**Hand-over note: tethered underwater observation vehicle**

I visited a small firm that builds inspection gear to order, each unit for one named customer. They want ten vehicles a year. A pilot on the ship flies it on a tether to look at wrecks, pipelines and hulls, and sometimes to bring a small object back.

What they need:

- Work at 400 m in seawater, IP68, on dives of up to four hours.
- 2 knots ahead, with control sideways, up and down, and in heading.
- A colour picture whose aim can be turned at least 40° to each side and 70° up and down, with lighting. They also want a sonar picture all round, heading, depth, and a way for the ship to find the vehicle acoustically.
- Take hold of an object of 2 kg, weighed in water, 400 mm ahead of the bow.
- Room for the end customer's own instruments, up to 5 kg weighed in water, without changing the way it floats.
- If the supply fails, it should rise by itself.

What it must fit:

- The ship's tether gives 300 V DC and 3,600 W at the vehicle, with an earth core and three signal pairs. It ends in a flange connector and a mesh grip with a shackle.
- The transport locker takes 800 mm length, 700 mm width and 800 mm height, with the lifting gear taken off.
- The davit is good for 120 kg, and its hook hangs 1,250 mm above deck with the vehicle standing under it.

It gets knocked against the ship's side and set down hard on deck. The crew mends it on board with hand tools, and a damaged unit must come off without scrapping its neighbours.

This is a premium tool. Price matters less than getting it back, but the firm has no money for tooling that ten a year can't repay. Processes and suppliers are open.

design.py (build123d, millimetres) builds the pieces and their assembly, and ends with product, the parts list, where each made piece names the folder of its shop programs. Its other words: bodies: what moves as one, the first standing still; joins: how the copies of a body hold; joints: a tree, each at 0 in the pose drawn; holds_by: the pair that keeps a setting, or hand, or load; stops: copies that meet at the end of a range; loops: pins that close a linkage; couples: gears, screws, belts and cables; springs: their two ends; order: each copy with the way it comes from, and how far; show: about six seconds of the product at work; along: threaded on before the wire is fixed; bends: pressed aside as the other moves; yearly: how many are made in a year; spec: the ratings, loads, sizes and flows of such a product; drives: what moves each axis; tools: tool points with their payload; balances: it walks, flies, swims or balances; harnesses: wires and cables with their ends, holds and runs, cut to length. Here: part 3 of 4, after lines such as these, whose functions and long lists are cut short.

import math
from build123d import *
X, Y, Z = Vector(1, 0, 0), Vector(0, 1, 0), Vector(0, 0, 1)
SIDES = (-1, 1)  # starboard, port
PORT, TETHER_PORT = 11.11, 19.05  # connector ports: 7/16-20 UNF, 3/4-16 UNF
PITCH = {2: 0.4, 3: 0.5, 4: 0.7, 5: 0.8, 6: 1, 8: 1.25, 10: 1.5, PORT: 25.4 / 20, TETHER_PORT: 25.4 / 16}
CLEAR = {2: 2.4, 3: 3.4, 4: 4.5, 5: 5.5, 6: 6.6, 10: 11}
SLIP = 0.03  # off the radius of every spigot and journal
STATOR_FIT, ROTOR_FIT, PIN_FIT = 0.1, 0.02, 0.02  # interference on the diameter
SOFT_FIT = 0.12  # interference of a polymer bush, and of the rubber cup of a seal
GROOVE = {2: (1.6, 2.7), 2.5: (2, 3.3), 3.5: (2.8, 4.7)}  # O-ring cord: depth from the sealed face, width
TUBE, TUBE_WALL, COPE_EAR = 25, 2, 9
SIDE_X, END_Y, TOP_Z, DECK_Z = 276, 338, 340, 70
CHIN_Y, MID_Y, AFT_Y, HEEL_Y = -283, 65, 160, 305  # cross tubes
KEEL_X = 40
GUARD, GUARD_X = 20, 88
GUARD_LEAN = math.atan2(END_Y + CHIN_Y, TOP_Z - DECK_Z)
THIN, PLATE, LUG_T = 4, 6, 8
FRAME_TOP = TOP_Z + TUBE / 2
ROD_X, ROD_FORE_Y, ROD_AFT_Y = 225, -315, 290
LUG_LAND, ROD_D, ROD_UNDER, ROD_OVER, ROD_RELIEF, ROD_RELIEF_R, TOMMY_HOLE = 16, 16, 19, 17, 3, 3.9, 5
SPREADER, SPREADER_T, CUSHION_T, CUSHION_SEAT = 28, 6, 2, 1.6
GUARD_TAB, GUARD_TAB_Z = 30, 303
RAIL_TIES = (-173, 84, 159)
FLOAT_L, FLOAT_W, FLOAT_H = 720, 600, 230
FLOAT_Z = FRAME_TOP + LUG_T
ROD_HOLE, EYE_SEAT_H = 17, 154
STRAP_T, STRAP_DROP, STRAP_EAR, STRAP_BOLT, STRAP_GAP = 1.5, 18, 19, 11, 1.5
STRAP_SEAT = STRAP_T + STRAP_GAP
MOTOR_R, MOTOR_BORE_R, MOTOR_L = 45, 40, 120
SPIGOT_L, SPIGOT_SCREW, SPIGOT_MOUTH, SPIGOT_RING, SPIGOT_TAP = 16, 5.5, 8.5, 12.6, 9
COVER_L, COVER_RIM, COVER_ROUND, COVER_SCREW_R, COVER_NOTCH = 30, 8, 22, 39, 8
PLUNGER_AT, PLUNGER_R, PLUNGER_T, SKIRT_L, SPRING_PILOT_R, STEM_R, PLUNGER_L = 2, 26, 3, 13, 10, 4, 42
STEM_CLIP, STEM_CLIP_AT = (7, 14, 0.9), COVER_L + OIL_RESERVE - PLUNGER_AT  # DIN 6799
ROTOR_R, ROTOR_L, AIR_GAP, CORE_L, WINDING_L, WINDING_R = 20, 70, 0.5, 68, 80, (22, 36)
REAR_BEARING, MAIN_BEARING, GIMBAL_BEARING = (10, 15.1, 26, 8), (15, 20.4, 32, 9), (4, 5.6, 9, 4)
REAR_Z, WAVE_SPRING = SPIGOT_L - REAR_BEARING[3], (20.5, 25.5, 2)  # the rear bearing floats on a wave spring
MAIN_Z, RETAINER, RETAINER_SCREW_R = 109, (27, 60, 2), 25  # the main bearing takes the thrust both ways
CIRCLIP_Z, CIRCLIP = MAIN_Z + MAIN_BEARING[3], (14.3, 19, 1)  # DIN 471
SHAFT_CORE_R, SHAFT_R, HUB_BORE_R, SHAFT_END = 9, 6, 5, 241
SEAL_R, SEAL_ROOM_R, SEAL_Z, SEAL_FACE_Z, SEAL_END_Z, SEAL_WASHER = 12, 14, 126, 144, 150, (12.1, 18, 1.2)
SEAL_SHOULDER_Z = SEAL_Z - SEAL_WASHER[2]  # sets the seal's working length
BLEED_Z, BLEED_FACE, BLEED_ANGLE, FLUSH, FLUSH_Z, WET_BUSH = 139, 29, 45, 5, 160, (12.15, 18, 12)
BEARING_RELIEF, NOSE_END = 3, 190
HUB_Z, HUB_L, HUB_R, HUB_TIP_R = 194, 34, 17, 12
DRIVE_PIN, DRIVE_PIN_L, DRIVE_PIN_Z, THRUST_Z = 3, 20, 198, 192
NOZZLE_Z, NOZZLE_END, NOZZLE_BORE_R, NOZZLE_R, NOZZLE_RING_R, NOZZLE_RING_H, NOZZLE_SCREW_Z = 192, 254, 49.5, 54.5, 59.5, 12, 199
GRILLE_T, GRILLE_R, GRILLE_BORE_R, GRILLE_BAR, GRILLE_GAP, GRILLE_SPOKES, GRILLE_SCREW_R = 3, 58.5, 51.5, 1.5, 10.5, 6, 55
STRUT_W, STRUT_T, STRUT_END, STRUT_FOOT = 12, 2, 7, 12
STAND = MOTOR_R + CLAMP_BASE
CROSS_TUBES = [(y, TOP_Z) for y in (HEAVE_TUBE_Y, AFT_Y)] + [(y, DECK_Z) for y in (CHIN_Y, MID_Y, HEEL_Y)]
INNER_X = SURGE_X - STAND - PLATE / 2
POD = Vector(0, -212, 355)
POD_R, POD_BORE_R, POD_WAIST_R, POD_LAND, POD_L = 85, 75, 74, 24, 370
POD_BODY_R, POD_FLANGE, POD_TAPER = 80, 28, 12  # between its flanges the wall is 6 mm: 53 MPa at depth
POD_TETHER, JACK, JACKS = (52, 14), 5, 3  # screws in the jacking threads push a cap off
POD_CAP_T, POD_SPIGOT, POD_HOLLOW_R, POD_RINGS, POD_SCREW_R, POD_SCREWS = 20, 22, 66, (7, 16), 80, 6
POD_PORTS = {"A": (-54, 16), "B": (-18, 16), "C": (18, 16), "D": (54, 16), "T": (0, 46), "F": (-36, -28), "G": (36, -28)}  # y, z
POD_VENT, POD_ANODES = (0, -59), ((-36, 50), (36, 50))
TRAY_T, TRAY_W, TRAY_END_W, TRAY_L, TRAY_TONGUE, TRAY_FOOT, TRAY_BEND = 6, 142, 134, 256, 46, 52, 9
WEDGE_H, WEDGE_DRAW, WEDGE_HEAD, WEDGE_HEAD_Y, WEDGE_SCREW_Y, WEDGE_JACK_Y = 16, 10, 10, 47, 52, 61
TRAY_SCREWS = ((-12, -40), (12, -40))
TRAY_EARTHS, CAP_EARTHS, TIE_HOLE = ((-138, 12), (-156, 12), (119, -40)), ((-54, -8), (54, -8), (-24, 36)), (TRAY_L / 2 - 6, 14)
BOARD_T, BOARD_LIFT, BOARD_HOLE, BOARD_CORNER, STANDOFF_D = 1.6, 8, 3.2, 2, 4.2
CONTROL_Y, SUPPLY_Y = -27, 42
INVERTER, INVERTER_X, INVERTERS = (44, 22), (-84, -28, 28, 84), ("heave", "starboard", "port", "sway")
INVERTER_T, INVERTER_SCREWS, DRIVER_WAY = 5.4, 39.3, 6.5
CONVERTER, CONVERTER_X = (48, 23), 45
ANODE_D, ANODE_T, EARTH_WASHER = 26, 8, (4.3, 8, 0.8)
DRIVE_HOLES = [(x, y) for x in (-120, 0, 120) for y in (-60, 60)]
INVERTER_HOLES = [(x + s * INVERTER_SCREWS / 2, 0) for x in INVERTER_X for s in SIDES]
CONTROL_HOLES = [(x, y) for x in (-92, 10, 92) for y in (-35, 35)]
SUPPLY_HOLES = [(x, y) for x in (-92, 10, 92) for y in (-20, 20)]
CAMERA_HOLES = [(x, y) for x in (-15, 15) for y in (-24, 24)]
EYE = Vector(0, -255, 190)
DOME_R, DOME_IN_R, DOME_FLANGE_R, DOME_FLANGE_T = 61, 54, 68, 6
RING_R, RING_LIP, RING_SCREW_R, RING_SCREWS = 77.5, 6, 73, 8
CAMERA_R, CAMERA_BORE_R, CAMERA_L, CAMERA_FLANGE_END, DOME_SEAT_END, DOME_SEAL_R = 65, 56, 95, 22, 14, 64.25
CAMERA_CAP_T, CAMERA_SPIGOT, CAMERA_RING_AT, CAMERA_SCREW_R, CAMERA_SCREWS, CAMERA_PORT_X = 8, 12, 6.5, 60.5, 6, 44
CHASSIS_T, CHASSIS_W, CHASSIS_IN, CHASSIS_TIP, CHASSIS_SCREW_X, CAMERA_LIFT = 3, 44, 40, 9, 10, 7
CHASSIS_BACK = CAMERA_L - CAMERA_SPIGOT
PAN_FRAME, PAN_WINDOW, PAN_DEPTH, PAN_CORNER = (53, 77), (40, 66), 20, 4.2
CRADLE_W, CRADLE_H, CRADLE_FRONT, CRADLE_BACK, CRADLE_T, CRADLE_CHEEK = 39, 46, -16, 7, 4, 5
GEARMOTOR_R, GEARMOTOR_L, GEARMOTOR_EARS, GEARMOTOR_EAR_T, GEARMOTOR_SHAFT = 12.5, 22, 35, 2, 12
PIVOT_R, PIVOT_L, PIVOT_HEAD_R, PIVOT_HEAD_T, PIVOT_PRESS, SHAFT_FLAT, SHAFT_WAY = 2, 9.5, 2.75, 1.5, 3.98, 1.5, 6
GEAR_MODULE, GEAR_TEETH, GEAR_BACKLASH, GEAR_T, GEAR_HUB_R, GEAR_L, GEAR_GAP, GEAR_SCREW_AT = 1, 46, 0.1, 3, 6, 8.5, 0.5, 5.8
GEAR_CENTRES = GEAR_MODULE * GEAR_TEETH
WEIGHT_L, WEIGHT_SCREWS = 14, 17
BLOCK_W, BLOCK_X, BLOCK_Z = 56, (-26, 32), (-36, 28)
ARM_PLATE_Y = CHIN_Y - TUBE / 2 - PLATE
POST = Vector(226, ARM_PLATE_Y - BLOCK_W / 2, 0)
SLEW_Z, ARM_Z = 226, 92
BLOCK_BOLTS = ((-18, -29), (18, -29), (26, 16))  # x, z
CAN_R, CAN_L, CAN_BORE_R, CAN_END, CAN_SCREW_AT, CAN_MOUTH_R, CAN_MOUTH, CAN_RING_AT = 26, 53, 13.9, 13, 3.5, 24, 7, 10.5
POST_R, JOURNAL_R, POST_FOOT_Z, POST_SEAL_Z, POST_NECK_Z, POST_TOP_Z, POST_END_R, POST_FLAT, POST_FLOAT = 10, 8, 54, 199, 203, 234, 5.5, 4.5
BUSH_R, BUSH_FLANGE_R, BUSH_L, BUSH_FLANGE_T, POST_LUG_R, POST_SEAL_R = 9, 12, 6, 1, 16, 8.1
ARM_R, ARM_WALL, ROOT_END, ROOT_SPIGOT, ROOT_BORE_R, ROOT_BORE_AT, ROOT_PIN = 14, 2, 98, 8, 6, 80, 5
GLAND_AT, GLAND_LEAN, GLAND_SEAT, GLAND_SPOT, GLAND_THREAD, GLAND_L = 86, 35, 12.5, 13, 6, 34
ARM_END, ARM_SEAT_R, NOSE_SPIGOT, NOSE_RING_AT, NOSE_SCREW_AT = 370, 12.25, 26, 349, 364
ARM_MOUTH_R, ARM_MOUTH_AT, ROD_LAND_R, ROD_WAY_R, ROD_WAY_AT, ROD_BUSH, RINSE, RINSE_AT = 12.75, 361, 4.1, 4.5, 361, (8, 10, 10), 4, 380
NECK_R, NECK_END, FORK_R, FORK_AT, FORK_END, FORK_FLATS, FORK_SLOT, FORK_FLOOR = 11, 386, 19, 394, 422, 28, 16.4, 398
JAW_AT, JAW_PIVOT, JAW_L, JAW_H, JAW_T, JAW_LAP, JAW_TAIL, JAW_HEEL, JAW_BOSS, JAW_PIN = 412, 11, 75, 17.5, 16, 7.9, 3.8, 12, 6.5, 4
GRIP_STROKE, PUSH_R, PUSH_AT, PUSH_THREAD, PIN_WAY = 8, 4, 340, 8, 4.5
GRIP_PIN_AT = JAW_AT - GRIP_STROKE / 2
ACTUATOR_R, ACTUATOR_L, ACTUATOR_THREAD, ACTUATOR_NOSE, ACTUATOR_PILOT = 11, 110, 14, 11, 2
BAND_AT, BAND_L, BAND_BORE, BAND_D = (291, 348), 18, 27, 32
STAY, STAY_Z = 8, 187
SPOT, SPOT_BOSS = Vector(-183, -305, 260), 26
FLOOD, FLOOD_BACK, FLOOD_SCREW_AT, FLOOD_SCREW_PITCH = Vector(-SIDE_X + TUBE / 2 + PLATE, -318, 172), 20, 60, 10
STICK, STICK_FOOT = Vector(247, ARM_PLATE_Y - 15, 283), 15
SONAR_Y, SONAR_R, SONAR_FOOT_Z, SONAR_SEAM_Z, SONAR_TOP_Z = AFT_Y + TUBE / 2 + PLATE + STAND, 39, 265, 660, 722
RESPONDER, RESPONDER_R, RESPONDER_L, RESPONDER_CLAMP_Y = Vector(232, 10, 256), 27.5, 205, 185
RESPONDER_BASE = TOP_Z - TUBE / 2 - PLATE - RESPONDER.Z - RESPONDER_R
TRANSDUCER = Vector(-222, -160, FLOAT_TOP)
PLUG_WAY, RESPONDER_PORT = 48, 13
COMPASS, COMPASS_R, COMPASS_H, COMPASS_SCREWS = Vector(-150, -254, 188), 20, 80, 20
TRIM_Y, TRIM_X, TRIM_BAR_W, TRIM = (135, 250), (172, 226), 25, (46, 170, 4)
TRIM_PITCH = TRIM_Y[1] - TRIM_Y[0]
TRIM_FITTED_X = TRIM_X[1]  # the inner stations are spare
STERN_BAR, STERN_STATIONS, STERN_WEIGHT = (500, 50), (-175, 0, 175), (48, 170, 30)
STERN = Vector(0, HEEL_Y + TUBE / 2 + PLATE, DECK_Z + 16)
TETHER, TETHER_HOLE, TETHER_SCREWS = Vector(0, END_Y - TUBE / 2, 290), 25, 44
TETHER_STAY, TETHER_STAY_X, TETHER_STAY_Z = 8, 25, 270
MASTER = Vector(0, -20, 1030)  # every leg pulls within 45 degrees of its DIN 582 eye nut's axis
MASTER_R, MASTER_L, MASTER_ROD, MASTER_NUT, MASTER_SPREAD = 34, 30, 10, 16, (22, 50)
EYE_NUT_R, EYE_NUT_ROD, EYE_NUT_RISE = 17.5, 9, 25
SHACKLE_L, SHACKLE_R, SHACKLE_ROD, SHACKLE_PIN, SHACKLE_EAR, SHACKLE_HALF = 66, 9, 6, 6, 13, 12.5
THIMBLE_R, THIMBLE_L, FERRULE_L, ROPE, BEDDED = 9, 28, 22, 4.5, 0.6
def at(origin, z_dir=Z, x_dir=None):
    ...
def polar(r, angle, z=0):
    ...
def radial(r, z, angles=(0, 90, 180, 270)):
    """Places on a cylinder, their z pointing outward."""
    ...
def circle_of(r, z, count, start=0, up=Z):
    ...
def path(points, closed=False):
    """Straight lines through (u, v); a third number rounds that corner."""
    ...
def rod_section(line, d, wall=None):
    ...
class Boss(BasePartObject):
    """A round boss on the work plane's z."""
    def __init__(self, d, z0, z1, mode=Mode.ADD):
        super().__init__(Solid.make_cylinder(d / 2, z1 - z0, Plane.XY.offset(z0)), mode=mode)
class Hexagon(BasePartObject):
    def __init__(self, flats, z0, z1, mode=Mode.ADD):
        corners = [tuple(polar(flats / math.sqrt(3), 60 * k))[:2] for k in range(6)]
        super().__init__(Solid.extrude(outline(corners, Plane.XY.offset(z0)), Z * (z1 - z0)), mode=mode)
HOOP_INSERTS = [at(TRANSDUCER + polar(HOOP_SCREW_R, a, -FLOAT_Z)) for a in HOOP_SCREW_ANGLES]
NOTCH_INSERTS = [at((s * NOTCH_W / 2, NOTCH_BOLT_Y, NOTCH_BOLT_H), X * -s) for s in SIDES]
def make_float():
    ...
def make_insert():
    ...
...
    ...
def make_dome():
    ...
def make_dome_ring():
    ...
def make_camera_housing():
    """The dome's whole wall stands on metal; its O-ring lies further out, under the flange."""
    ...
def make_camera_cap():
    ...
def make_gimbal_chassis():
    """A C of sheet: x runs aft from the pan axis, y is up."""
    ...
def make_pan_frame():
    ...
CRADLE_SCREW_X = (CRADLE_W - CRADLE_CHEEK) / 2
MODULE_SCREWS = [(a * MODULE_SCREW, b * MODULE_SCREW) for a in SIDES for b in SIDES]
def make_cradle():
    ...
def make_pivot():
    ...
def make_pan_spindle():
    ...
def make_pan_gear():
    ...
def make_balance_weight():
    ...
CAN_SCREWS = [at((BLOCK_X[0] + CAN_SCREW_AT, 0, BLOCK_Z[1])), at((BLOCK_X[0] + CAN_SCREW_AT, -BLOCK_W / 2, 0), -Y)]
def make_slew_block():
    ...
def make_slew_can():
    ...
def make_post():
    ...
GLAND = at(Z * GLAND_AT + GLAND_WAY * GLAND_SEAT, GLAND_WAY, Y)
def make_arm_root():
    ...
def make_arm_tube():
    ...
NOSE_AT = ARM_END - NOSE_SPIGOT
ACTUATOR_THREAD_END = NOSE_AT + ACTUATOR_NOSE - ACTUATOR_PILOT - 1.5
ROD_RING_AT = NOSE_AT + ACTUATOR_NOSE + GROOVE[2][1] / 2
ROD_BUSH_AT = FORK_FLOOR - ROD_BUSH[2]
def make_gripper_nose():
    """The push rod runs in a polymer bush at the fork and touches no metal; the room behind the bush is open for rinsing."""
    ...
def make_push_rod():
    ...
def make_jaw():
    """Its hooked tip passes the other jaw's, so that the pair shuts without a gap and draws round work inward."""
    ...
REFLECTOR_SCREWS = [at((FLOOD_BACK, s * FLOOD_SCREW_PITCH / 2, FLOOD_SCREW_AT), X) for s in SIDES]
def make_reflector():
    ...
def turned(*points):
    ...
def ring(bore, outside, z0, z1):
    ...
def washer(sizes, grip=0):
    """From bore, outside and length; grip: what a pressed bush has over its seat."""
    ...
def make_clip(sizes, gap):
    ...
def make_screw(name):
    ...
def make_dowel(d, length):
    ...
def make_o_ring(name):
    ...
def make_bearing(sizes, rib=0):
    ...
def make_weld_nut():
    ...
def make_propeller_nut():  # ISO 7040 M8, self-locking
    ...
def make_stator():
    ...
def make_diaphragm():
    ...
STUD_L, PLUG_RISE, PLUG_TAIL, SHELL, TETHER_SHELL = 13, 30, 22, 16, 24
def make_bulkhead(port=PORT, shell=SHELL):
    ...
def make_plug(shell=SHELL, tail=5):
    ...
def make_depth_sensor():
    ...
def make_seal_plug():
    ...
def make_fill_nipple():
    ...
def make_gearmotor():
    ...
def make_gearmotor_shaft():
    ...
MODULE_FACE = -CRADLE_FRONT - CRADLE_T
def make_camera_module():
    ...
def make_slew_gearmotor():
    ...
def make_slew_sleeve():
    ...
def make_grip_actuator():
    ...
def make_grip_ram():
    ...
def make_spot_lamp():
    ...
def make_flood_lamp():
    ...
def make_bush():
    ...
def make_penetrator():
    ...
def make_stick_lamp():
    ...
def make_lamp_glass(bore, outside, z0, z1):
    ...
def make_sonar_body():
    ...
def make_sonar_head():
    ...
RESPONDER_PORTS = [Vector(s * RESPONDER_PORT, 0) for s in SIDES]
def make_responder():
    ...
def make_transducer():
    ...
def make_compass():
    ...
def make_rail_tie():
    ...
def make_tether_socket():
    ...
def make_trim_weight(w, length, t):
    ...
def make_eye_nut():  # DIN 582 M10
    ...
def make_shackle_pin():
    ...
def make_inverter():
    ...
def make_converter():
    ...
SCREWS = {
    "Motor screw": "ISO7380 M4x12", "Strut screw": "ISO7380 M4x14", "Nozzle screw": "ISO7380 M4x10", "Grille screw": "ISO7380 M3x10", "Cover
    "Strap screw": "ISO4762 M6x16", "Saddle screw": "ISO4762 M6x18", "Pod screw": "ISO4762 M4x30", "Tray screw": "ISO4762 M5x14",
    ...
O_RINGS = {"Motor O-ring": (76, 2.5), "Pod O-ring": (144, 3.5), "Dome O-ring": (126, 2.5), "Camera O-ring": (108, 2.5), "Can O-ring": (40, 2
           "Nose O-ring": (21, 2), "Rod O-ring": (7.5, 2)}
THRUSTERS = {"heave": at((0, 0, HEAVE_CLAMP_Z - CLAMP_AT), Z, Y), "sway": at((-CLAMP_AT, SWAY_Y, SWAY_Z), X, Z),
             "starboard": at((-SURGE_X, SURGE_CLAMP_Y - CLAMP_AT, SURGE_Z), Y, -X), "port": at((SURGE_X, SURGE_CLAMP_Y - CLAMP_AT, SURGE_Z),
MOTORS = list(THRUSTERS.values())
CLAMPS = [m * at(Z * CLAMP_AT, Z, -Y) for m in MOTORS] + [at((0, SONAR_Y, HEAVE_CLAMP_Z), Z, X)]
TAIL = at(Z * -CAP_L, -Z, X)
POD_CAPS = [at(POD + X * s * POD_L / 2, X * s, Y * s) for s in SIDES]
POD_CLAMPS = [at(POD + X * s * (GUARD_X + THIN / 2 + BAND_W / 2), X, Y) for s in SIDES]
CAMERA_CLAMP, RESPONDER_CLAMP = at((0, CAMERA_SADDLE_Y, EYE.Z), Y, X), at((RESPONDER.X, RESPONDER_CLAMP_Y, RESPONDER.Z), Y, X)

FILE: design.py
FORE, CAMERA_CAP = at(EYE, -Y, X), at(EYE + Y * CAMERA_L, Y, X)
BOARD_Z = TRAY_T / 2 + BOARD_LIFT
BOARDS = [(at(POD - Z * BOARD_Z, -Z, X), DRIVE_HOLES), (at(POD + (0, CONTROL_Y, BOARD_Z), Z, X), CONTROL_HOLES), (at(POD + (0, SUPPLY_Y, BOARD_Z), Z, X), SUPPLY_HOLES),
          (at(EYE + Y * (CHASSIS_BACK - CHASSIS_T - CAMERA_LIFT), -Y, X), CAMERA_HOLES)]
TILT_MOTOR, PAN_MOTOR = at(EYE + X * PAN_FRAME[0] / 2, -X, Z), at(EYE + (0, GEAR_CENTRES, -CHASSIS_IN), -Z, X)
COUNTERWEIGHT = at(EYE - X * PAN_FRAME[0] / 2, -X, Z)
PIVOTS = [at(EYE + Z * s * (CHASSIS_IN + CHASSIS_T), Z * s, -Y) for s in SIDES] + [at(EYE - X * (PAN_WINDOW[0] / 2 + GIMBAL_BEARING[3]), -X)]
GEARS = [PIVOTS[0] * Pos(Z * GEAR_GAP), PAN_MOTOR * Pos(Z * (CHASSIS_T + GEAR_GAP))]
SET_SCREWS = [*[g * radial(SHAFT_FLAT + 5, GEAR_SCREW_AT, [0])[0] for g in GEARS], at(EYE + (CRADLE_SCREW_X, SHAFT_FLAT + 5, 0), Y)]
SLEW, ARM = Pos(POST + Z * SLEW_Z), at(POST + Z * ARM_Z, -X, Z)
CAN = SLEW * at(X * BLOCK_X[0], -X, Z)
LAMPS = {"spot": at(SPOT, -Y, X), "flood": at(FLOOD, X, Y), "stick": at(STICK, -X, Y)}
DECK = Pos(Z * FLOAT_Z)
RODS = [(Vector(s * ROD_X, y, FLOAT_Z), through) for y, through in ((ROD_FORE_Y, EYE_SEAT_H), (ROD_AFT_Y, FLOAT_H)) for s in SIDES]
STERN_WEIGHTS = [at(STERN + X * x, Y, Z) for x in STERN_STATIONS[:2]]  # aft and to starboard, against pod and arm
ANODES = [cap * Pos(*p, POD_CAP_T) for cap in POD_CAPS for p in POD_ANODES] + [CAMERA_CAP * Pos(Z * CAMERA_CAP_T)]
EARTHS = [at(POD + (*p, TRAY_T / 2), Z, Y if p[0] < 0 else X) for p in TRAY_EARTHS] + [cap * at((*p, 0), -Z, X * s) for cap in POD_CAPS for p, s in zip(CAP_EARTHS, (1, -1, 1))]  # on bare lands
GUARD_WAY = Vector(0, -math.sin(GUARD_LEAN), math.cos(GUARD_LEAN))
GUARD_TABS = [at(Vector(s * (GUARD + GUARD_TAB) / 2 - GUARD_X, CHIN_Y, DECK_Z) + GUARD_WAY * ((GUARD_TAB_Z - DECK_Z) / GUARD_WAY.Z), X.cross(GUARD_WAY), X * s) * Pos(Z * -PLATE / 2) for s in SIDES]


def pod_port(side, port):
    return at(POD + (side * (POD_L / 2 + POD_CAP_T), *POD_PORTS.get(port, POD_TETHER)), X * side, -Z)

# Each bulkhead connector; its plug's lead leaves along x.
SOCKETS = {
    **{f"pod {name}": pod_port(-1, port) for name, port in dict(spot="A", flood="B", sonar="C", tether="tether", camera="T", heave="F", starboard="G").items()},
    **{f"pod {name}": pod_port(1, port) for name, port in dict(stick="A", slew="B", grip="C", responder="D", sway="F", port="G").items()},
    **{name: THRUSTERS[name] * MOTOR_PORT * Rot(Z=turn) for name, turn in dict(heave=-90, sway=-90, starboard=180, port=180).items()},
    "camera": CAMERA_CAP * at((-CAMERA_PORT_X, 0, CAMERA_CAP_T), Z, -X), "sonar": at((0, SONAR_Y, SONAR_FOOT_Z), -Z, -X),
    "responder": at(RESPONDER - Z * RESPONDER_PORT, -Y, -X), "transducer": at(RESPONDER + Z * RESPONDER_PORT, -Y, -X), "slew": CAN * at(Z * CAN_L, Z, Y)}
CONNECTORS = {  # contacts, amps a contact, leads; no 24 V plug mates with a 300 V port
    "Two-pin": (2, 10, [*LAMPS, "grip", "transducer"]), "Four-pin": (4, 10, [*THRUSTERS]), "Six-pin": (6, 5, ["sonar", "camera", "slew", "responder"]), "Tether": (9, 20, ["tether"])}
KIND = {name: kind for name in SOCKETS for kind, (*_, served) in CONNECTORS.items() if name.removeprefix("pod ") in served}


def sockets_of(kind):
    return [place for name, place in SOCKETS.items() if KIND[name] == kind]


def sling(k):
    """One leg of the bridle: the places of its eye nut, shackle, lower thimble and upper thimble."""
    (foot, through), side, spread = RODS[k], SIDES[k % 2], math.radians(MASTER_SPREAD[k // 2])
    seat = foot + Z * (through + CUSHION_SEAT + SPREADER_T)
    spoke = Vector(side * math.sin(spread), 0, -math.cos(spread))
    low, high = seat + Z * EYE_NUT_RISE, MASTER + spoke * MASTER_R
    way = (high - low).normalized()
    level, along_ring = Z.cross(way).normalized(), Y.cross(spoke)
    pin = low + way * (EYE_NUT_R - (EYE_NUT_ROD + SHACKLE_PIN) / 2)
    return (at(seat, Z, level.cross(Z)), at(pin, way.cross(level) * side, way), at(pin + way * (SHACKLE_L - (SHACKLE_ROD + ROPE) / 2 + THIMBLE_R + BEDDED), level, way),
            at(high + way * ((MASTER_ROD + ROPE) / 2 - BEDDED - THIMBLE_R), along_ring - way * along_ring.dot(way), -way))


SLINGS = [sling(k) for k in range(4)]
SHACKLE_PINS = [leg[1] * at(Z * 0, Y, X) for leg in SLINGS]


def make_bridle():
    bow = path([(0, -SHACKLE_R), (SHACKLE_L, -SHACKLE_R, SHACKLE_R), (SHACKLE_L, SHACKLE_R, SHACKLE_R), (0, SHACKLE_R)])
    with BuildPart() as shackle:
        sweep(rod_section(bow, SHACKLE_ROD), bow)
        with Locations(*[at(Z * 0, Y * s) for s in SIDES]):
            Boss(SHACKLE_EAR, 2 * SHACKLE_R - SHACKLE_HALF, SHACKLE_HALF)
            Boss(SHACKLE_PIN, 0, SHACKLE_HALF, Mode.SUBTRACT)
    with BuildPart() as thimble:
        Torus(THIMBLE_R, ROPE / 2)
        with Locations(at(Z * 0, X)):
            Boss(ROPE + 3, THIMBLE_R - 1, THIMBLE_L)
            Boss(2 * ROPE, THIMBLE_L, THIMBLE_L + FERRULE_L)
    oval = path(oblong(-MASTER_R, -MASTER_R, MASTER_L + MASTER_R, MASTER_R, MASTER_R), closed=True)
    with BuildPart() as link:
        sweep(rod_section(oval, MASTER_ROD), oval)
        with Locations(at(Y * MASTER_R, X)):
            Hexagon(MASTER_NUT, 1, MASTER_L - 1)
    with BuildPart() as piece:
        with Locations(at(MASTER, Y, Z)):
            add(link.part)
        for _, hung, lower, upper in SLINGS:
            with Locations(lower, upper):
                add(thimble.part)
            with Locations(lower * at(Z * 0, X)):
                Boss(ROPE, THIMBLE_L, (upper.position - lower.position).length - THIMBLE_L)
            with Locations(hung):
                add(shackle.part)
    return piece.part


def on_motors(*places):
    return [m * p for m in MOTORS for p in places or [Location()]]


def flank(x, t):
    """For a plate drawn in y and z, t thick about x."""
    return at(X * (x - t / 2), X, Y)


def copies(piece, places):
    return [place * piece for place in places]


SCREW_PLACES = {
    "Motor screw": on_motors(*radial(MOTOR_R, SPIGOT_SCREW)),
    "Strut screw": on_motors(*radial(MOTOR_R + STRUT_T, MOTOR_L - SPIGOT_SCREW)),
    "Nozzle screw": on_motors(*radial(NOZZLE_RING_R + STRUT_T, NOZZLE_SCREW_Z)),
    "Grille screw": on_motors(*circle_of(GRILLE_SCREW_R, NOZZLE_Z - GRILLE_T, 4, 45, -Z), *circle_of(GRILLE_SCREW_R, NOZZLE_END + GRILLE_T, 4, 45)),
    "Cover screw": on_motors(*[TAIL * p for p in circle_of(COVER_SCREW_R, COVER_RIM, 4, 45)]),
    "Foot screw": [c * p for c in CLAMPS for p in foot_bolts(CLAMP_BOLTS, STAND + PLATE)] + [RESPONDER_CLAMP * p for p in foot_bolts(RESPONDER_BOLTS, RESPONDER_R + RESPONDER_BASE + PLATE)],
    "Strap screw": [c * p for c in CLAMPS for p in strap_bolts(MOTOR_R, CLAMP_ROWS, STRAP_SEAT)]
    + [c * p for c, r in zip((RESPONDER_CLAMP, *POD_CLAMPS, CAMERA_CLAMP), (RESPONDER_R, POD_BODY_R, POD_BODY_R, CAMERA_R)) for p in strap_bolts(r, lift=STRAP_SEAT)],
    "Saddle screw": [at((s * (GUARD_X + out * THIN / 2), *p), X * s * out) for out, bolts in ((-1, POD_BOLTS), (1, CAMERA_BOLTS)) for s in SIDES for p in bolts],
    "Pod screw": [cap * p for cap in POD_CAPS for p in circle_of(POD_SCREW_R, POD_CAP_T, POD_SCREWS)],
    "Tray screw": [at(POD + (TRAY_T - POD_L / 2, *p), X) for p in TRAY_SCREWS],
    "Retainer screw": on_motors(*circle_of(RETAINER_SCREW_R, MAIN_Z - RETAINER[2], 3, 15, -Z)),
    "Wedge screw": [at(POD + (WEDGE_END, s * WEDGE_SCREW_Y, 0), X) for s in SIDES],
    "Compass screw": [Pos(COMPASS) * p for p in circle_of(COMPASS_SCREWS / 2, -THIN, 2, up=-Z)],
    "Tab bolt": [tab * Pos(4, 0, PLATE) for tab in GUARD_TABS],
    "Earth screw": [p * Pos(Z * EARTH_WASHER[2]) for p in EARTHS],
    "Inverter screw": [BOARDS[0][0] * Pos(*p, INVERTER_T - BOARD_LIFT) for p in INVERTER_HOLES],
    "Anode screw": [a * Pos(Z * ANODE_T) for a in ANODES],
    "Board screw": [b * Pos(*p, BOARD_T) for b, holes in BOARDS for p in holes],
    "Ring screw": [FORE * p for p in circle_of(RING_SCREW_R, RING_LIP, RING_SCREWS, 22.5)],
    "Camera screw": [CAMERA_CAP * p for p in circle_of(CAMERA_SCREW_R, CAMERA_CAP_T, CAMERA_SCREWS, 30)],
    "Chassis screw": [FORE * p for p in circle_of(CHASSIS_SCREW_X, CHASSIS_T - CHASSIS_BACK, 2)],
    "Gearmotor screw": [m * p for m in (TILT_MOTOR, PAN_MOTOR) for p in circle_of(GEARMOTOR_EARS / 2, -GEARMOTOR_EAR_T, 2, up=-Z)],
    "Weight screw": [COUNTERWEIGHT * p for p in circle_of(WEIGHT_SCREWS / 2, WEIGHT_L, 2)],
    "Module screw": [FORE * Pos(*p, -CRADLE_FRONT) for p in MODULE_SCREWS],
    "Set screw": SET_SCREWS,
    "Can screw": [SLEW * p for p in CAN_SCREWS],
    "Block screw": [SLEW * at((x, BLOCK_W / 2 + PLATE, z), Y) for x, z in BLOCK_BOLTS],
    "Nose screw": [ARM * p for p in radial(ARM_R, NOSE_SCREW_AT, (0, 180))],
    "Lamp screw": [at(SPOT - X * (SPOT_BOSS + PLATE), -X), at(FLOOD - X * PLATE, -X)],
    "Stick screw": [at(STICK + Y * (STICK_FOOT + PLATE), Y)],
    "Reflector screw": [LAMPS["flood"] * p * Pos(Z * STRAP_T) for p in REFLECTOR_SCREWS],
    "Socket screw": [at(TETHER + (0, -LUG_T - THIN, s * TETHER_SCREWS / 2), -Y) for s in SIDES],
    "Trim screw": [at((s * TRIM_FITTED_X, y, DECK_Z - PLATE / 2 - TRIM[2]), -Z) for s in SIDES for y in TRIM_Y],
    "Stern screw": [weight * Pos(0, s * TRIM_PITCH / 2, STERN_WEIGHT[2]) for weight in STERN_WEIGHTS for s in SIDES],
    "Hoop screw": [DECK * p * Pos(Z * THIN) for p in HOOP_INSERTS],
    "Notch bolt": [DECK * p * Pos(Z * 1.6) for p in NOTCH_INSERTS]}


def screws(name):
    return copies(make_screw(name), SCREW_PLACES[name])


if __name__ == "__main__":
    rear, main, gimbal = make_bearing(REAR_BEARING, rib=1.2), make_bearing(MAIN_BEARING), make_bearing(GIMBAL_BEARING)
    rear_seats, main_seats, gimbal_seats = on_motors(Pos(Z * REAR_Z)), on_motors(Pos(Z * MAIN_Z)), [p * Pos(Z * -GIMBAL_BEARING[3]) for p in PIVOTS]
    fore_lug, aft_lug = make_fore_lug(), make_aft_lug()
    assembly = Compound(children=[
        *copies(make_side_loop(), [flank(s * SIDE_X, 0) for s in SIDES]),  # Side loop
        *copies(make_top_rail(), [at((s * SIDE_X, s * END_Y, TOP_Z), -Z, Y * -s) for s in SIDES]),  # Top rail
        *copies(make_end_tube(), [at((-s * SIDE_X, s * END_Y, TOP_Z), -Z, X * s) for s in SIDES]),  # End tube
        *copies(make_deck_rail(), [at((s * SIDE_X, END_Y, DECK_Z), -Z, -Y) for s in SIDES]),  # Deck rail
        *copies(make_skid_upright(), [at((s * SIDE_X, 0, TUBE / 2), Y, Z) for s in SIDES]),  # Skid upright
        *copies(make_cross_tube(), [at((-SIDE_X, y, z), Y, X) for y, z in CROSS_TUBES]),  # Cross tube
        *copies(make_keel_rail(), [at((s * KEEL_X, CHIN_Y, DECK_Z), X * -s, Y) for s in SIDES]),  # Keel rail
        *copies(make_inner_rail(), [at((s * INNER_X, MID_Y, DECK_Z), X * -s, Y) for s in SIDES]),  # Inner rail
        *copies(make_guard(), [at((s * GUARD_X, CHIN_Y, DECK_Z), X * s, GUARD_WAY) for s in SIDES]),  # Guard
        *[at((s * ROD_X, ROD_FORE_Y, FRAME_TOP if s < 0 else FLOAT_Z), Z * -s, X * s) * fore_lug for s in SIDES],  # Fore lug
        *[at((s * ROD_X, ROD_AFT_Y, FRAME_TOP if s > 0 else FLOAT_Z), Z * s, X * s) * aft_lug for s in SIDES],  # Aft lug
        *copies(make_cheek(), [flank(s * GUARD_X, THIN) for s in SIDES]),  # Cheek
        *copies(make_clamp_pad(), [CLAMPS[k] * at(Y * -STAND, -Y, X) for k in (0, 1, 4)]),  # Clamp pad
        *copies(make_surge_plate(), [flank(s * INNER_X, PLATE) for s in SIDES]),  # Surge plate
        Pos(RESPONDER.X, RESPONDER_CLAMP_Y, TOP_Z - TUBE / 2 - PLATE) * make_responder_pad(),  # Responder pad-1
        *copies(make_trim_bar(), [at((0, y, DECK_Z - PLATE / 2), Z, X * s) for s in SIDES for y in TRIM_Y]),  # Trim bar
        at(STERN, -Y, X) * make_stern_bar(),  # Stern bar-1
        at(Y * (ARM_PLATE_Y + PLATE), -Y, X) * make_arm_plate(),  # Arm plate-1
        Pos(POST + Z * (ARM_Z - ARM_R - BUSH_FLANGE_T - PLATE)) * make_post_lug(),  # Post lug-1
        at((POST.X, ARM_PLATE_Y + PLATE + STAY / 2, STAY_Z), -X) * make_stay(),  # Stay-1
        flank(SPOT.X - SPOT_BOSS - PLATE / 2, PLATE) * make_spot_tab(),  # Spot tab-1
        flank(FLOOD.X - PLATE / 2, PLATE) * make_flood_tab(),  # Flood tab-1
        at(TETHER, -Y, X) * make_tether_plate(),  # Tether plate-1
        *copies(make_tether_stay(), [at((s * TETHER_STAY_X, TETHER.Y - LUG_T, TETHER_STAY_Z), -Y, X * -s) * Rot(Y=-TETHER_STAY_MITRE) for s in SIDES]),  # Tether stay
        *copies(make_guard_tab(), GUARD_TABS),  # Guard tab
        *screws("Tab bolt"),  # Tab bolt
        Pos(COMPASS - Z * THIN) * make_compass_tab(),  # Compass tab-1
        *copies(make_rail_tie(), [at((SIDE_X, y, DECK_Z), Y, -Z) for y in RAIL_TIES]),  # Rail tie

        DECK * make_float(),  # Float-1
        *copies(make_insert(), [DECK * p for p in HOOP_INSERTS + NOTCH_INSERTS]),  # Insert
        *copies(make_fore_sleeve(), [Pos(foot + Z * through) for foot, through in RODS[:2]]),  # Fore sleeve
        *copies(make_aft_sleeve(), [Pos(foot + Z * through) for foot, through in RODS[2:]]),  # Aft sleeve
        *copies(ring(ROD_D, SPREADER, 0, CUSHION_T), [Pos(foot + Z * through) for foot, through in RODS]),  # Cushion washer
        *copies(make_fore_rod(), [Pos(foot) for foot, _ in RODS[:2]]),  # Fore rod
        *copies(make_aft_rod(), [Pos(foot) for foot, _ in RODS[2:]]),  # Aft rod
        *copies(make_weld_nut(), [at(foot - Z * LUG_T, -Z, X) for foot, _ in RODS]),  # Weld nut
        *copies(make_spreader(), [Pos(foot + Z * (through + CUSHION_SEAT)) for foot, through in RODS]),  # Spreader
        *copies(make_eye_nut(), [leg[0] for leg in SLINGS]),  # Eye nut
        Location() * make_bridle(),  # Bridle-1
        *copies(make_shackle_pin(), SHACKLE_PINS),  # Shackle pin
        Pos(TRANSDUCER) * make_transducer(),  # Responder transducer-1
        Pos(TRANSDUCER) * make_hoop_ring(),  # Hoop ring-1
        at(TRANSDUCER, -Y, X) * make_hoop(),  # Hoop-1
        at(TRANSDUCER, X, Y) * make_hoop_leg(),  # Hoop leg-1
        *screws("Hoop screw"),  # Hoop screw
        *copies(ring(6.4, 12, 0, 1.6), [DECK * p for p in NOTCH_INSERTS]),  # Notch washer
        *screws("Notch bolt"),  # Notch bolt

        *copies(make_thruster_saddle(), CLAMPS),  # Thruster saddle
        *copies(make_thruster_strap(), CLAMPS),  # Thruster strap
        *copies(make_pod_saddle(), POD_CLAMPS),  # Pod saddle
        *copies(make_pod_strap(), POD_CLAMPS),  # Pod strap
        CAMERA_CLAMP * make_camera_saddle(),  # Camera saddle-1
        CAMERA_CLAMP * make_camera_strap(),  # Camera strap-1
        RESPONDER_CLAMP * make_responder_saddle(),  # Responder saddle-1
        RESPONDER_CLAMP * make_responder_strap(),  # Responder strap-1
        *screws("Foot screw"),  # Foot screw
        *screws("Strap screw"),  # Strap screw
        *screws("Saddle screw"),  # Saddle screw

        *copies(make_motor_tube(), MOTORS),  # Motor tube
        *copies(make_motor_cap(), MOTORS),  # Motor cap
        *copies(make_motor_nose(), MOTORS),  # Motor nose
        *copies(make_motor_shaft(), MOTORS),  # Motor shaft
        *copies(make_stator(), on_motors(Pos(Z * MOTOR_L / 2))),  # Stator
        *copies(ring(2 * SHAFT_CORE_R - ROTOR_FIT, 2 * ROTOR_R, -ROTOR_L / 2, ROTOR_L / 2), on_motors(Pos(Z * MOTOR_L / 2))),  # Rotor
        *copies(rear[0], rear_seats),  # Rear bearing inner
        *copies(rear[1], rear_seats),  # Rear bearing outer
        *copies(main[0], main_seats),  # Main bearing inner
        *copies(main[1], main_seats),  # Main bearing outer
        *copies(washer(WAVE_SPRING), on_motors(Pos(Z * (REAR_Z - WAVE_SPRING[2])))),  # Wave washer
        *copies(make_bearing_retainer(), on_motors(Pos(Z * (MAIN_Z - RETAINER[2])))),  # Bearing retainer
        *screws("Retainer screw"),  # Retainer screw
        *copies(make_clip(CIRCLIP, 2), on_motors(Pos(Z * CIRCLIP_Z))),  # Shaft circlip
        *copies(washer(WET_BUSH, SOFT_FIT), on_motors(Pos(Z * (NOSE_END - WET_BUSH[2])))),  # Wet bush
        *copies(washer(SEAL_WASHER), on_motors(Pos(Z * SEAL_SHOULDER_Z))),  # Backing washer
        *copies(ring(2 * (SHAFT_R - SLIP), 2 * SEAL_R - 2, SEAL_Z, SEAL_FACE_Z), MOTORS),  # Seal head
        *copies(ring(2 * SHAFT_R + 1, 2 * SEAL_R + SOFT_FIT, SEAL_FACE_Z, SEAL_END_Z), MOTORS),  # Seal seat
        *copies(make_o_ring("Motor O-ring"), on_motors(Pos(Z * SPIGOT_RING), Pos(Z * (MOTOR_L - SPIGOT_RING)))),  # Motor O-ring
        *copies(make_diaphragm(), on_motors(TAIL)),  # Diaphragm
        *copies(make_plunger(), on_motors(TAIL * Pos(Z * PLUNGER_AT))),  # Plunger
        *copies(make_compensator_spring(), on_motors(TAIL * Pos(Z * (PLUNGER_AT + PLUNGER_T)))),  # Compensator spring
        *copies(make_compensator_cover(), on_motors(TAIL)),  # Compensator cover
        *copies(make_clip(STEM_CLIP, 5.8), on_motors(TAIL * Pos(Z * (PLUNGER_AT + STEM_CLIP_AT)))),  # Stem clip
        *copies(make_fill_nipple(), on_motors(MOTOR_FILL)),  # Fill nipple
        *copies(ring(10.5, 20, 0, HUB_Z - THRUST_Z), on_motors(Pos(Z * THRUST_Z))),  # Thrust washer
        *copies(make_dowel(DRIVE_PIN, DRIVE_PIN_L), on_motors(at((-DRIVE_PIN_L / 2, 0, DRIVE_PIN_Z), X))),  # Drive pin
        *copies(make_propeller(), on_motors(Pos(Z * HUB_Z))[:3]),  # Propeller
        THRUSTERS["port"] * Pos(Z * HUB_Z) * make_left_propeller(),  # Left propeller-1
        *copies(ring(8.4, 16, 0, 1.6), on_motors(Pos(Z * (HUB_Z + HUB_L)))),  # Propeller washer
        *copies(make_propeller_nut(), on_motors(Pos(Z * (HUB_Z + HUB_L + 1.6)))),  # Propeller nut
        *copies(make_inlet_grille(), on_motors(Pos(Z * (NOZZLE_Z - GRILLE_T)))),  # Inlet grille
        *copies(make_outlet_grille(), on_motors(Pos(Z * NOZZLE_END))),  # Outlet grille
        *screws("Grille screw"),  # Grille screw
        *copies(make_nozzle(), MOTORS),  # Nozzle
        *copies(make_strut(), on_motors(*[Rot(Z=a) * Rot(X=90) for a in (0, 90, 180, 270)])),  # Strut
        *screws("Motor screw"),  # Motor screw
        *screws("Strut screw"),  # Strut screw
        *screws("Nozzle screw"),  # Nozzle screw
        *screws("Cover screw"),  # Cover screw

        at(POD, X, Y) * make_pod_tube(),  # Pod tube-1
        POD_CAPS[0] * make_pod_cap(),  # Pod cap-1
        POD_CAPS[1] * make_port_pod_cap(),  # Port pod cap-1
        *copies(make_o_ring("Pod O-ring"), [cap * Pos(Z * -depth) for cap in POD_CAPS for depth in POD_RINGS]),  # Pod O-ring
        at(POD, -Y, X) * make_tray(),  # Tray-1
        *copies(make_tray_wedge(), [at(POD, Z * s, X) for s in SIDES]),  # Tray wedge
        *screws("Wedge screw"),  # Wedge screw
        *copies(ring(3, STANDOFF_D, 0, TRAY_T + BOARD_LIFT), [b * Pos(*p, -TRAY_T - BOARD_LIFT) for b, holes in BOARDS[:3] for p in holes]),  # Tray standoff
        BOARDS[0][0] * make_drive_board(),  # Drive board-1
        BOARDS[1][0] * make_control_board(),  # Control board-1
        BOARDS[2][0] * make_supply_board(),  # Supply board-1
        *copies(make_inverter(), [BOARDS[0][0] * Pos(x, 0) for x in INVERTER_X]),  # Inverter module
        BOARDS[2][0] * Pos(CONVERTER_X, 0) * make_converter(),  # Converter module-1
        pod_port(1, "T") * make_depth_sensor(),  # Depth sensor-1
        *copies(make_bulkhead(), sockets_of("Two-pin")),  # Two-pin bulkhead
        *copies(make_plug(), sockets_of("Two-pin")),  # Two-pin plug
        *copies(make_bulkhead(), sockets_of("Four-pin")),  # Four-pin bulkhead
        *copies(make_plug(), sockets_of("Four-pin")),  # Four-pin plug
        *copies(make_bulkhead(), sockets_of("Six-pin")),  # Six-pin bulkhead
        *copies(make_plug(), sockets_of("Six-pin")),  # Six-pin plug
        SOCKETS["pod tether"] * make_bulkhead(TETHER_PORT, TETHER_SHELL),  # Tether bulkhead-1
        SOCKETS["pod tether"] * make_plug(TETHER_SHELL, 6),  # Tether plug-1
        *copies(make_seal_plug(), [*on_motors(MOTOR_BLEED), *[cap * Pos(*POD_VENT, POD_CAP_T) for cap in POD_CAPS], CAMERA_CAP * Pos(CAMERA_PORT_X, 0, CAMERA_CAP_T)]),  # Seal plug
        *copies(ring(CLEAR[5], ANODE_D, 0, ANODE_T), ANODES),  # Anode
        *screws("Pod screw"),  # Pod screw
        *screws("Tray screw"),  # Tray screw
        *copies(washer(EARTH_WASHER), EARTHS),  # Earth washer
        *screws("Earth screw"),  # Earth screw
        *screws("Inverter screw"),  # Inverter screw
        *screws("Anode screw"),  # Anode screw
        *screws("Board screw"),  # Board screw

        FORE * make_camera_housing(),  # Camera housing-1
        FORE * make_dome(),  # Dome-1
        FORE * make_dome_ring(),  # Dome ring-1
        FORE * Pos(Z * (-DOME_FLANGE_T - GROOVE[2.5][0] / 2)) * make_o_ring("Dome O-ring"),  # Dome O-ring-1
        CAMERA_CAP * make_camera_cap(),  # Camera cap-1
        CAMERA_CAP * Pos(Z * -CAMERA_RING_AT) * make_o_ring("Camera O-ring"),  # Camera O-ring-1
        at(EYE, X, Y) * make_gimbal_chassis(),  # Gimbal chassis-1
        *copies(ring(3, STANDOFF_D, 0, CHASSIS_T + CAMERA_LIFT), [FORE * Pos(*p, -CHASSIS_BACK) for p in CAMERA_HOLES]),  # Camera standoff
        BOARDS[3][0] * make_camera_board(),  # Camera board-1
        FORE * make_pan_frame(),  # Pan frame-1
        FORE * make_cradle(),  # Cradle-1
        FORE * make_camera_module(),  # Camera module-1
        *copies(make_gearmotor(), [TILT_MOTOR, PAN_MOTOR]),  # Gearmotor
        *copies(make_gearmotor_shaft(), [TILT_MOTOR * Rot(Z=90), PAN_MOTOR]),  # Gearmotor shaft
        *copies(gimbal[0], gimbal_seats),  # Gimbal bearing inner
        *copies(gimbal[1], gimbal_seats),  # Gimbal bearing outer
        PIVOTS[0] * make_pan_spindle(),  # Pan spindle-1
        *copies(make_pivot(), PIVOTS[1:]),  # Pivot
        *copies(make_pan_gear(), GEARS),  # Pan gear
        COUNTERWEIGHT * make_balance_weight(),  # Balance weight-1
        *screws("Ring screw"),  # Ring screw
        *screws("Camera screw"),  # Camera screw
        *screws("Chassis screw"),  # Chassis screw

        *screws("Gearmotor screw"),  # Gearmotor screw
        *screws("Weight screw"),  # Weight screw
        *screws("Module screw"),  # Module screw
        *screws("Set screw"),  # Set screw

        SLEW * make_slew_block(),  # Slew block-1
        CAN * make_slew_can(),  # Slew can-1
        CAN * Pos(Z * -CAN_RING_AT) * make_o_ring("Can O-ring"),  # Can O-ring-1
        SLEW * make_slew_gearmotor(),  # Slew gearmotor-1
        SLEW * make_slew_sleeve(),  # Slew output-1
        Pos(POST) * make_post(),  # Post-1
        Pos(POST + Z * POST_SEAL_Z) * make_o_ring("Post O-ring"),  # Post O-ring-1
        *copies(make_bush(), [at(POST + Z * (ARM_Z - ARM_R), -Z), SLEW * Pos(Z * (BLOCK_Z[0] - BUSH_FLANGE_T))]),  # Post bush
        ARM * make_arm_root(),  # Arm root-1
        ARM * at(Y * (1 - ARM_R), Y) * make_dowel(ROOT_PIN, 2 * ARM_R - 2),  # Root pin-1
        ARM * GLAND * make_penetrator(),  # Penetrator-1
        ARM * make_arm_tube(),  # Arm tube-1
        *copies(ring(BAND_BORE, BAND_D, -BAND_L / 2, BAND_L / 2), [ARM * Pos(Z * s) for s in BAND_AT]),  # Arm band
        ARM * make_gripper_nose(),  # Gripper nose-1
        ARM * Pos(Z * NOSE_RING_AT) * make_o_ring("Nose O-ring"),  # Nose O-ring-1
        ARM * Pos(Z * ROD_RING_AT) * make_o_ring("Rod O-ring"),  # Rod O-ring-1
        ARM * Pos(Z * ROD_BUSH_AT) * washer(ROD_BUSH, SOFT_FIT),  # Rod bush-1
        ARM * make_grip_actuator(),  # Grip actuator-1
        ARM * make_grip_ram(),  # Grip ram-1
        ARM * make_push_rod(),  # Push rod-1
        ARM * at((0, -JAW_T / 2, GRIP_PIN_AT), Y) * make_dowel(JAW_PIN, JAW_T),  # Grip pin-1
        *copies(make_jaw(), [ARM * at((0, s * JAW_T / 2, JAW_AT), Y * -s, Z) for s in SIDES]),  # Jaw
        *copies(make_dowel(JAW_PIN, FORK_FLATS), [ARM * at((-s * JAW_PIVOT, -FORK_FLATS / 2, JAW_AT), Y) for s in SIDES]),  # Jaw pin
        *screws("Can screw"),  # Can screw
        *screws("Block screw"),  # Block screw
        *screws("Nose screw"),  # Nose screw

        LAMPS["spot"] * make_spot_lamp(),  # Spot lamp-1
        LAMPS["spot"] * turned((0, 26), (21, 26), (21, 31), (0, 31)),  # Spot glass-1
        LAMPS["flood"] * make_flood_lamp(),  # Flood lamp-1
        LAMPS["flood"] * turned((20, 36), (25, 36, 1), (25, 50, 1), (20, 50)),  # Flood collar-1
        LAMPS["flood"] * make_lamp_glass(28, 35, 68, 140),  # Flood glass-1
        LAMPS["flood"] * make_reflector(),  # Reflector-1
        LAMPS["stick"] * make_stick_lamp(),  # Stick lamp-1
        LAMPS["stick"] * make_lamp_glass(18, 23, 48, 108),  # Stick glass-1
        Pos(Y * SONAR_Y) * make_sonar_body(),  # Sonar body-1
        at((0, SONAR_Y, SONAR_SEAM_Z), Z, polar(1, 230)) * make_sonar_head(),  # Sonar head-1
        at(RESPONDER, Y, Z) * make_responder(),  # Responder-1
        at(RESPONDER + Y * RESPONDER_L, Y) * turned((0, 0), (20, 0), (20, 80, 12), (0, 80)),  # Responder tail-1
        Pos(COMPASS) * make_compass(),  # Compass-1
        *screws("Compass screw"),  # Compass screw
        at(TETHER, Y, Z) * make_tether_socket(),  # Tether socket-1
        *copies(make_trim_weight(*TRIM), [Pos(s * TRIM_FITTED_X, sum(TRIM_Y) / 2, DECK_Z - PLATE / 2 - TRIM[2]) for s in SIDES]),  # Trim weight
        *copies(make_trim_weight(*STERN_WEIGHT), STERN_WEIGHTS),  # Stern weight
        *screws("Lamp screw"),  # Lamp screw
        *screws("Stick screw"),  # Stick screw
        *screws("Reflector screw"),  # Reflector screw
        *screws("Socket screw"),  # Socket screw
        *screws("Trim screw"),  # Trim screw
        *screws("Stern screw"),  # Stern screw
    ])


# ---------------------------------------------------------------- product
def named(piece, first=1, last=None):
    return [f"{piece}-{k}" for k in range(first, (last or first) + 1)]


def share(piece, k, each=1):
    """The copies that belong to the k-th of several like units."""
    return named(piece, k * each + 1, (k + 1) * each)


def ones(*pieces):
    return [f"{piece}-1" for piece in pieces]


def point(place, *local):
    return (place * Pos(*local)).position


def axis(place):
    return place.z_axis.direction


def socket(name, part="bulkhead"):
    return f"{KIND[name]} {part}-{[other for other in SOCKETS if KIND[other] == KIND[name]].index(name) + 1}"


def thread(male, d, start, end, pitch=None):
    return {"male": male, "d": d, "pitch": pitch or PITCH[d], "from": start, "to": end}


STEEL, ALLOY, SHEET_ALLOY, ACETAL = "stainless steel 316", "aluminium 6061-T6", "aluminium 5052-H32", "acetal (POM)"
MADE = [
    (STEEL, "stainless steel", "Side loop, Top rail, Deck rail, End tube, Cross tube, Keel rail, Inner rail, Guard, Fore lug, Aft lug, Cheek, Clamp pad, Surge plate, Responder pad, Trim bar, Stern bar, "
     "Arm plate, Post lug, Stay, Spot tab, Flood tab, Tether plate, Insert, Fore rod, Aft rod, Spreader, Hoop ring, Hoop, Hoop leg, Thruster strap, Pod strap, Camera strap, "
     "Responder strap, Motor shaft, Pan spindle, Pivot, Balance weight, Post, Arm root, Arm tube, Push rod, Reflector, Tether stay, Guard tab, Compass tab, Bearing retainer, "
     "Slew block, Gripper nose, Jaw, Skid upright, Inlet grille, Outlet grille"),
    (STEEL, "black paint", "Strut"),
    ("foam", "#e0b000 paint", "Float"),
    ("phenolic laminate", "#3a2a1c plastic", "Fore sleeve, Aft sleeve"),
    (ALLOY, "black anodised", "Motor tube, Motor cap, Motor nose, Pod tube, Pod cap, Port pod cap, Camera housing, Dome ring, Camera cap"),
    (ALLOY, "aluminium", "Pan frame, Cradle, Tray wedge"),
    (SHEET_ALLOY, "aluminium", "Tray, Gimbal chassis"),
    (ACETAL, "black plastic", "Thruster saddle, Pod saddle, Camera saddle, Responder saddle, Plunger, Compensator cover, Nozzle, Slew can"),
    ("PA12", "black plastic", "Propeller, Left propeller"),
    ("stainless steel 304", "stainless steel", "Compensator spring"),
    ("acrylic", "clear", "Dome"),
    ("brass C360", "brass", "Pan gear"),
    ("FR4", "green plastic", "Drive board, Control board, Supply board, Camera board")]
BOUGHT = [  # what is bought; each of its pieces with finish and grams
    ("frameless brushless permanent-magnet motor 200 V 600 W 3450 rpm, 8 poles, sensorless", {"Stator": ("steel", 1880), "Rotor": ("steel", 530)}),
    ("mechanical face seal 12 x 24, carbon on ceramic", {"Seal head": ("stainless steel", 18), "Seal seat": ("white plastic", 7)}),
    ("support washer DIN 988 12 x 18 x 1.2", {"Backing washer": ("steel", 1.3)}),
    ("circlip DIN 471 15 x 1", {"Shaft circlip": ("steel", 0.8)}),
    ("wave washer 20.5 x 25.5, 3.5 free, 40 N at 2", {"Wave washer": ("steel", 0.6)}),
    ("water-lubricated polymer plain bearing 12 x 18 x 12", {"Wet bush": ("dark grey plastic", 2)}),
    ("polymer plain bearing 8 x 10 x 10", {"Rod bush": ("dark grey plastic", 0.4)}),
    ("oil fill nipple M6 A4 with ball check, bonded seal and cap", {"Fill nipple": ("stainless steel", 7)}),
    ("serrated washer DIN 6798 A 4.3 A4", {"Earth washer": ("stainless steel", 0.2)}),
    ("inverter module STGIPS10K60A 600 V 10 A", {"Inverter module": ("black plastic", 16)}),
    ("DC converter module 300 V to 24 V 400 W with thermal pad", {"Converter module": ("black plastic", 30)}),
    ("pressure sensor 60 bar 5 V, 7/16-20", {"Depth sensor": ("stainless steel", 130)}),
    *[(f"wet-mate {unit}, {rating}", {f"{kind} {part}": look}) for kind, rating in (("Two-pin", "2 contacts 600 V 10 A"), ("Four-pin", "4 contacts 600 V 10 A"), ("Six-pin", "6 contacts 300 V 5 A"))
      for part, unit, look in (("bulkhead", "bulkhead connector 7/16-20 with face seal", ("stainless steel", 45)), ("plug", "angle plug with locking sleeve", ("black plastic", 35)))],
    ("wet-mate bulkhead connector 3/4-16 with face seal, 3 contacts 600 V 20 A and 6 for signals", {"Tether bulkhead": ("stainless steel", 85)}),
    ("wet-mate angle plug with locking sleeve, 3 contacts 600 V 20 A and 6 for signals", {"Tether plug": ("black plastic", 55)}),
    ("port plug M6 with bonded seal", {"Seal plug": ("stainless steel", 5)}),
    ("zinc anode disc 26 x 8", {"Anode": ("zinc", 29)}),
    ("colour video camera module 12 V 2 W with lens", {"Camera module": ("aluminium", 55)}),
    ("servo gearmotor 25 mm 12 V 2 W, gearbox 200:1, with potentiometer", {"Gearmotor": ("steel", 50), "Gearmotor shaft": ("steel", 2)}),
    ("servo motor 24 V 12 W with self-locking worm gearbox 1500:1, 11 mm hollow shaft, 15 N m slip clutch and potentiometer", {"Slew gearmotor": ("steel", 310), "Slew output": ("steel", 30)}),
    ("lead screw actuator 22 mm 24 V 10 W 600 N with limit switches", {"Grip actuator": ("steel", 190), "Grip ram": ("steel", 11)}),
    ("potted cable penetrator M8 x 1 with face seal", {"Penetrator": ("stainless steel", 14)}),
    ("flanged polymer plain bearing 16 x 18 x 6", {"Post bush": ("dark grey plastic", 1)}),
    ("subsea halogen spot lamp 24 V 75 W", {"Spot lamp": ("stainless steel", 480), "Spot glass": ("clear", 17)}),
    ("subsea halogen flood lamp 24 V 100 W", {"Flood lamp": ("stainless steel", 560), "Flood collar": ("black plastic", 14), "Flood glass": ("clear", 60)}),
    ("subsea halogen stick lamp 24 V 50 W", {"Stick lamp": ("stainless steel", 190), "Stick glass": ("clear", 24)}),
    ("scanning sonar 675 kHz 24 V 10 W with stepper motor", {"Sonar body": ("black anodised", 3900), "Sonar head": ("black anodised", 450)}),
    ("acoustic responder 24 V 5 W for a remote transducer", {"Responder": ("stainless steel", 1350), "Responder tail": ("black plastic", 150)}),
    ("remote hemispherical transducer 30 kHz with moulded lead", {"Responder transducer": ("black plastic", 750)}),
    ("subsea compass with rate gyro 24 V 1 W, RS-485, with moulded lead", {"Compass": ("#4a3818 plastic", 170)}),
    ("cable tie 7.6 x 150, black PA66", {"Rail tie": ("black plastic", 2)}),
    ("flange receptacle 600 V 20 A for the tether, with earthed shell and moulded tail", {"Tether socket": ("stainless steel", 220)}),
    ("lead trim plate 46 x 170 x 4", {"Trim weight": ("#5a5044 paint", 350)}),
    ("lead trim block 48 x 170 x 30", {"Stern weight": ("#5a5044 paint", 2738)}),
    ("eye nut DIN 582 M10 A4", {"Eye nut": ("stainless steel", 80)}),
    ("four-leg lifting bridle A4 with screw link, swaged thimbles and long shackles", {"Bridle": ("stainless steel", 680)}),
    ("shackle pin M6 A4", {"Shackle pin": ("stainless steel", 9)})]
STANDARD = {**{name: f"{code} A4" + " with locking patch" * (name != "Earth screw") for name, code in SCREWS.items()}, **{name: f"ORING {bore}x{cord}" for name, (bore, cord) in O_RINGS.items()},
            **{f"{name} bearing {part}": f"BEARING {code}" for name, code in dict(Rear=6000, Main=6002, Gimbal=684).items() for part in ("inner", "outer")},  # open, so that oil reaches the seal
            "Stem clip": "DIN6799 7", "Weld nut": "ISO4032 M10", "Notch washer": "ISO7089 M6", "Thrust washer": "ISO7089 M10", "Propeller washer": "ISO7089 M8", "Propeller nut": "ISO7040 M8", "Drive pin": "ISO2338 3x20",
            "Root pin": "ISO2338 5x26", "Grip pin": "ISO2338 4x16", "Jaw pin": "ISO2338 4x28", "Tray standoff": "STANDOFF M3x14", "Camera standoff": "STANDOFF M3x10"}  # self-clinching standoffs, drawn without their collars
THREADS = {
    **{f"{kind} {part}": threads for kind in CONNECTORS for port, shell in [(TETHER_PORT, TETHER_SHELL) if kind == "Tether" else (PORT, SHELL)]
       for part, threads in (("bulkhead", [thread(True, port, Z * 0, Z * -STUD_L), thread(True, shell, Z * 6, Z * 16, 1.5)]), ("plug", [thread(False, shell, Z * 7, Z * 16, 1.5)]))},
    "Fill nipple": [thread(True, 6, Z * 0, Z * -8)], "Compass": [thread(False, 4, X * s * COMPASS_SCREWS / 2, X * s * COMPASS_SCREWS / 2 + Z * 10) for s in SIDES],
    "Depth sensor": [thread(True, PORT, Z * 0, Z * -STUD_L)], "Seal plug": [thread(True, 6, Z * 0, Z * -8)], "Penetrator": [thread(True, 8, Z * 0, Z * -GLAND_THREAD, 1)],
    "Camera module": [thread(False, 2, (*p, MODULE_FACE), (*p, MODULE_FACE - 6)) for p in MODULE_SCREWS],
    "Grip actuator": [thread(True, ACTUATOR_THREAD, Z * NOSE_AT, Z * ACTUATOR_THREAD_END, 1)], "Grip ram": [thread(False, 5, Z * PUSH_AT, Z * (PUSH_AT - 10))],
    "Push rod": [thread(True, 5, Z * (PUSH_AT - 2), Z * (PUSH_AT - PUSH_THREAD))],
    "Spot lamp": [thread(False, 6, X * -SPOT_BOSS, X * (10 - SPOT_BOSS))], "Stick lamp": [thread(False, 6, X * STICK_FOOT, X * (STICK_FOOT - 12))],
    "Flood lamp": [thread(False, 6, Z * 0, Z * 10), *[thread(False, 4, p.position, point(p, 0, 0, -9)) for p in REFLECTOR_SCREWS]],
    "Sonar body": [thread(False, PORT, Z * SONAR_FOOT_Z, Z * (SONAR_FOOT_Z + STUD_L + 2))], "Responder": [thread(False, PORT, p, p + Z * (STUD_L + 2)) for p in RESPONDER_PORTS],
    "Shackle pin": [thread(True, SHACKLE_PIN, Z * (SHACKLE_HALF - 2 * SHACKLE_R), Z * -SHACKLE_HALF)],
    "Bridle": [thread(False, SHACKLE_PIN, point(p, 0, 0, SHACKLE_HALF - 2 * SHACKLE_R), point(p, 0, 0, -SHACKLE_HALF)) for p in SHACKLE_PINS],
    "Eye nut": [thread(False, 10, Z * 0, Z * 11)],
    **{name: [thread(True, 10, Z * -ROD_UNDER, Z * -ROD_RELIEF), thread(True, 10, Z * (top + ROD_RELIEF), Z * (top + ROD_OVER))]
       for name, top in (("Fore rod", EYE_SEAT_H + CUSHION_SEAT), ("Aft rod", FLOAT_H + CUSHION_SEAT))}}
PIECES = {**{name: {"folder": name.lower().replace(" ", "_"), "material": material, "finish": finish} for material, finish, names in MADE for name in names.split(", ")},
          **{name: {"bought": unit, "finish": finish, "grams": grams} for unit, parts in BOUGHT for name, (finish, grams) in parts.items()},
          **{name: {"bought": code, **({} if name in O_RINGS else {"finish": "stainless steel"})} for name, code in STANDARD.items()},
          "Diaphragm": {"bought": "rolling diaphragm 60 x 52, 15 mm stroke", "material": "rubber NBR", "finish": "black rubber", "grams": 9},
          "Cushion washer": {"bought": "rubber washer 16 x 28 x 2", "material": "rubber EPDM", "finish": "black rubber", "grams": 1},
          "Arm band": {"bought": "rubber sleeve 27 x 32 x 18", "material": "rubber CR", "finish": "black rubber", "grams": 5}}
for piece_name, its_threads in THREADS.items():
    PIECES[piece_name]["threads"] = its_threads
for piece_name in ("Shaft circlip", "Stem clip"):
    PIECES[piece_name]["flexible"] = True

PROPELLERS = [*named("Propeller", 1, 3), "Left propeller-1"]
BODIES = {
    "vehicle": ["Side loop-1"],
    **{f"{name} rotor": [PROPELLERS[k], *[c for piece in ("Motor shaft", "Rotor", "Rear bearing inner", "Main bearing inner", "Shaft circlip", "Backing washer", "Seal head", "Drive pin",
                                                          "Thrust washer", "Propeller washer", "Propeller nut") for c in share(piece, k)]] for k, name in enumerate(THRUSTERS)},
    **{f"{name} plunger": share("Plunger", k) + share("Stem clip", k) for k, name in enumerate(THRUSTERS)},
    "pan frame": [*ones("Pan frame", "Gearmotor", "Pan spindle", "Pivot", "Pan gear", "Set screw", "Balance weight"), *named("Gearmotor screw", 1, 2), *named("Weight screw", 1, 2),
                  *named("Gimbal bearing inner", 1, 2), "Gimbal bearing outer-3"],
    "pan pinion": ["Gearmotor shaft-2", "Pan gear-2", "Set screw-2"],
    "camera": [*ones("Cradle", "Camera module", "Gearmotor shaft"), "Pivot-2", "Set screw-3", "Gimbal bearing inner-3", *named("Module screw", 1, 4)],
    "sonar head": ["Sonar head-1"],
    "arm": [*ones("Post", "Post O-ring", "Slew output", "Arm root", "Root pin", "Penetrator", "Arm tube", "Gripper nose", "Nose O-ring", "Rod O-ring", "Rod bush", "Grip actuator"),
            *named("Arm band", 1, 2), *named("Jaw pin", 1, 2), *named("Nose screw", 1, 2)],
    "push rod": ones("Push rod", "Grip ram", "Grip pin"), "upper jaw": ["Jaw-1"], "lower jaw": ["Jaw-2"]}

LUG_NUTS = list(zip(named("Fore lug", 1, 2) + named("Aft lug", 1, 2), named("Weld nut", 1, 4)))
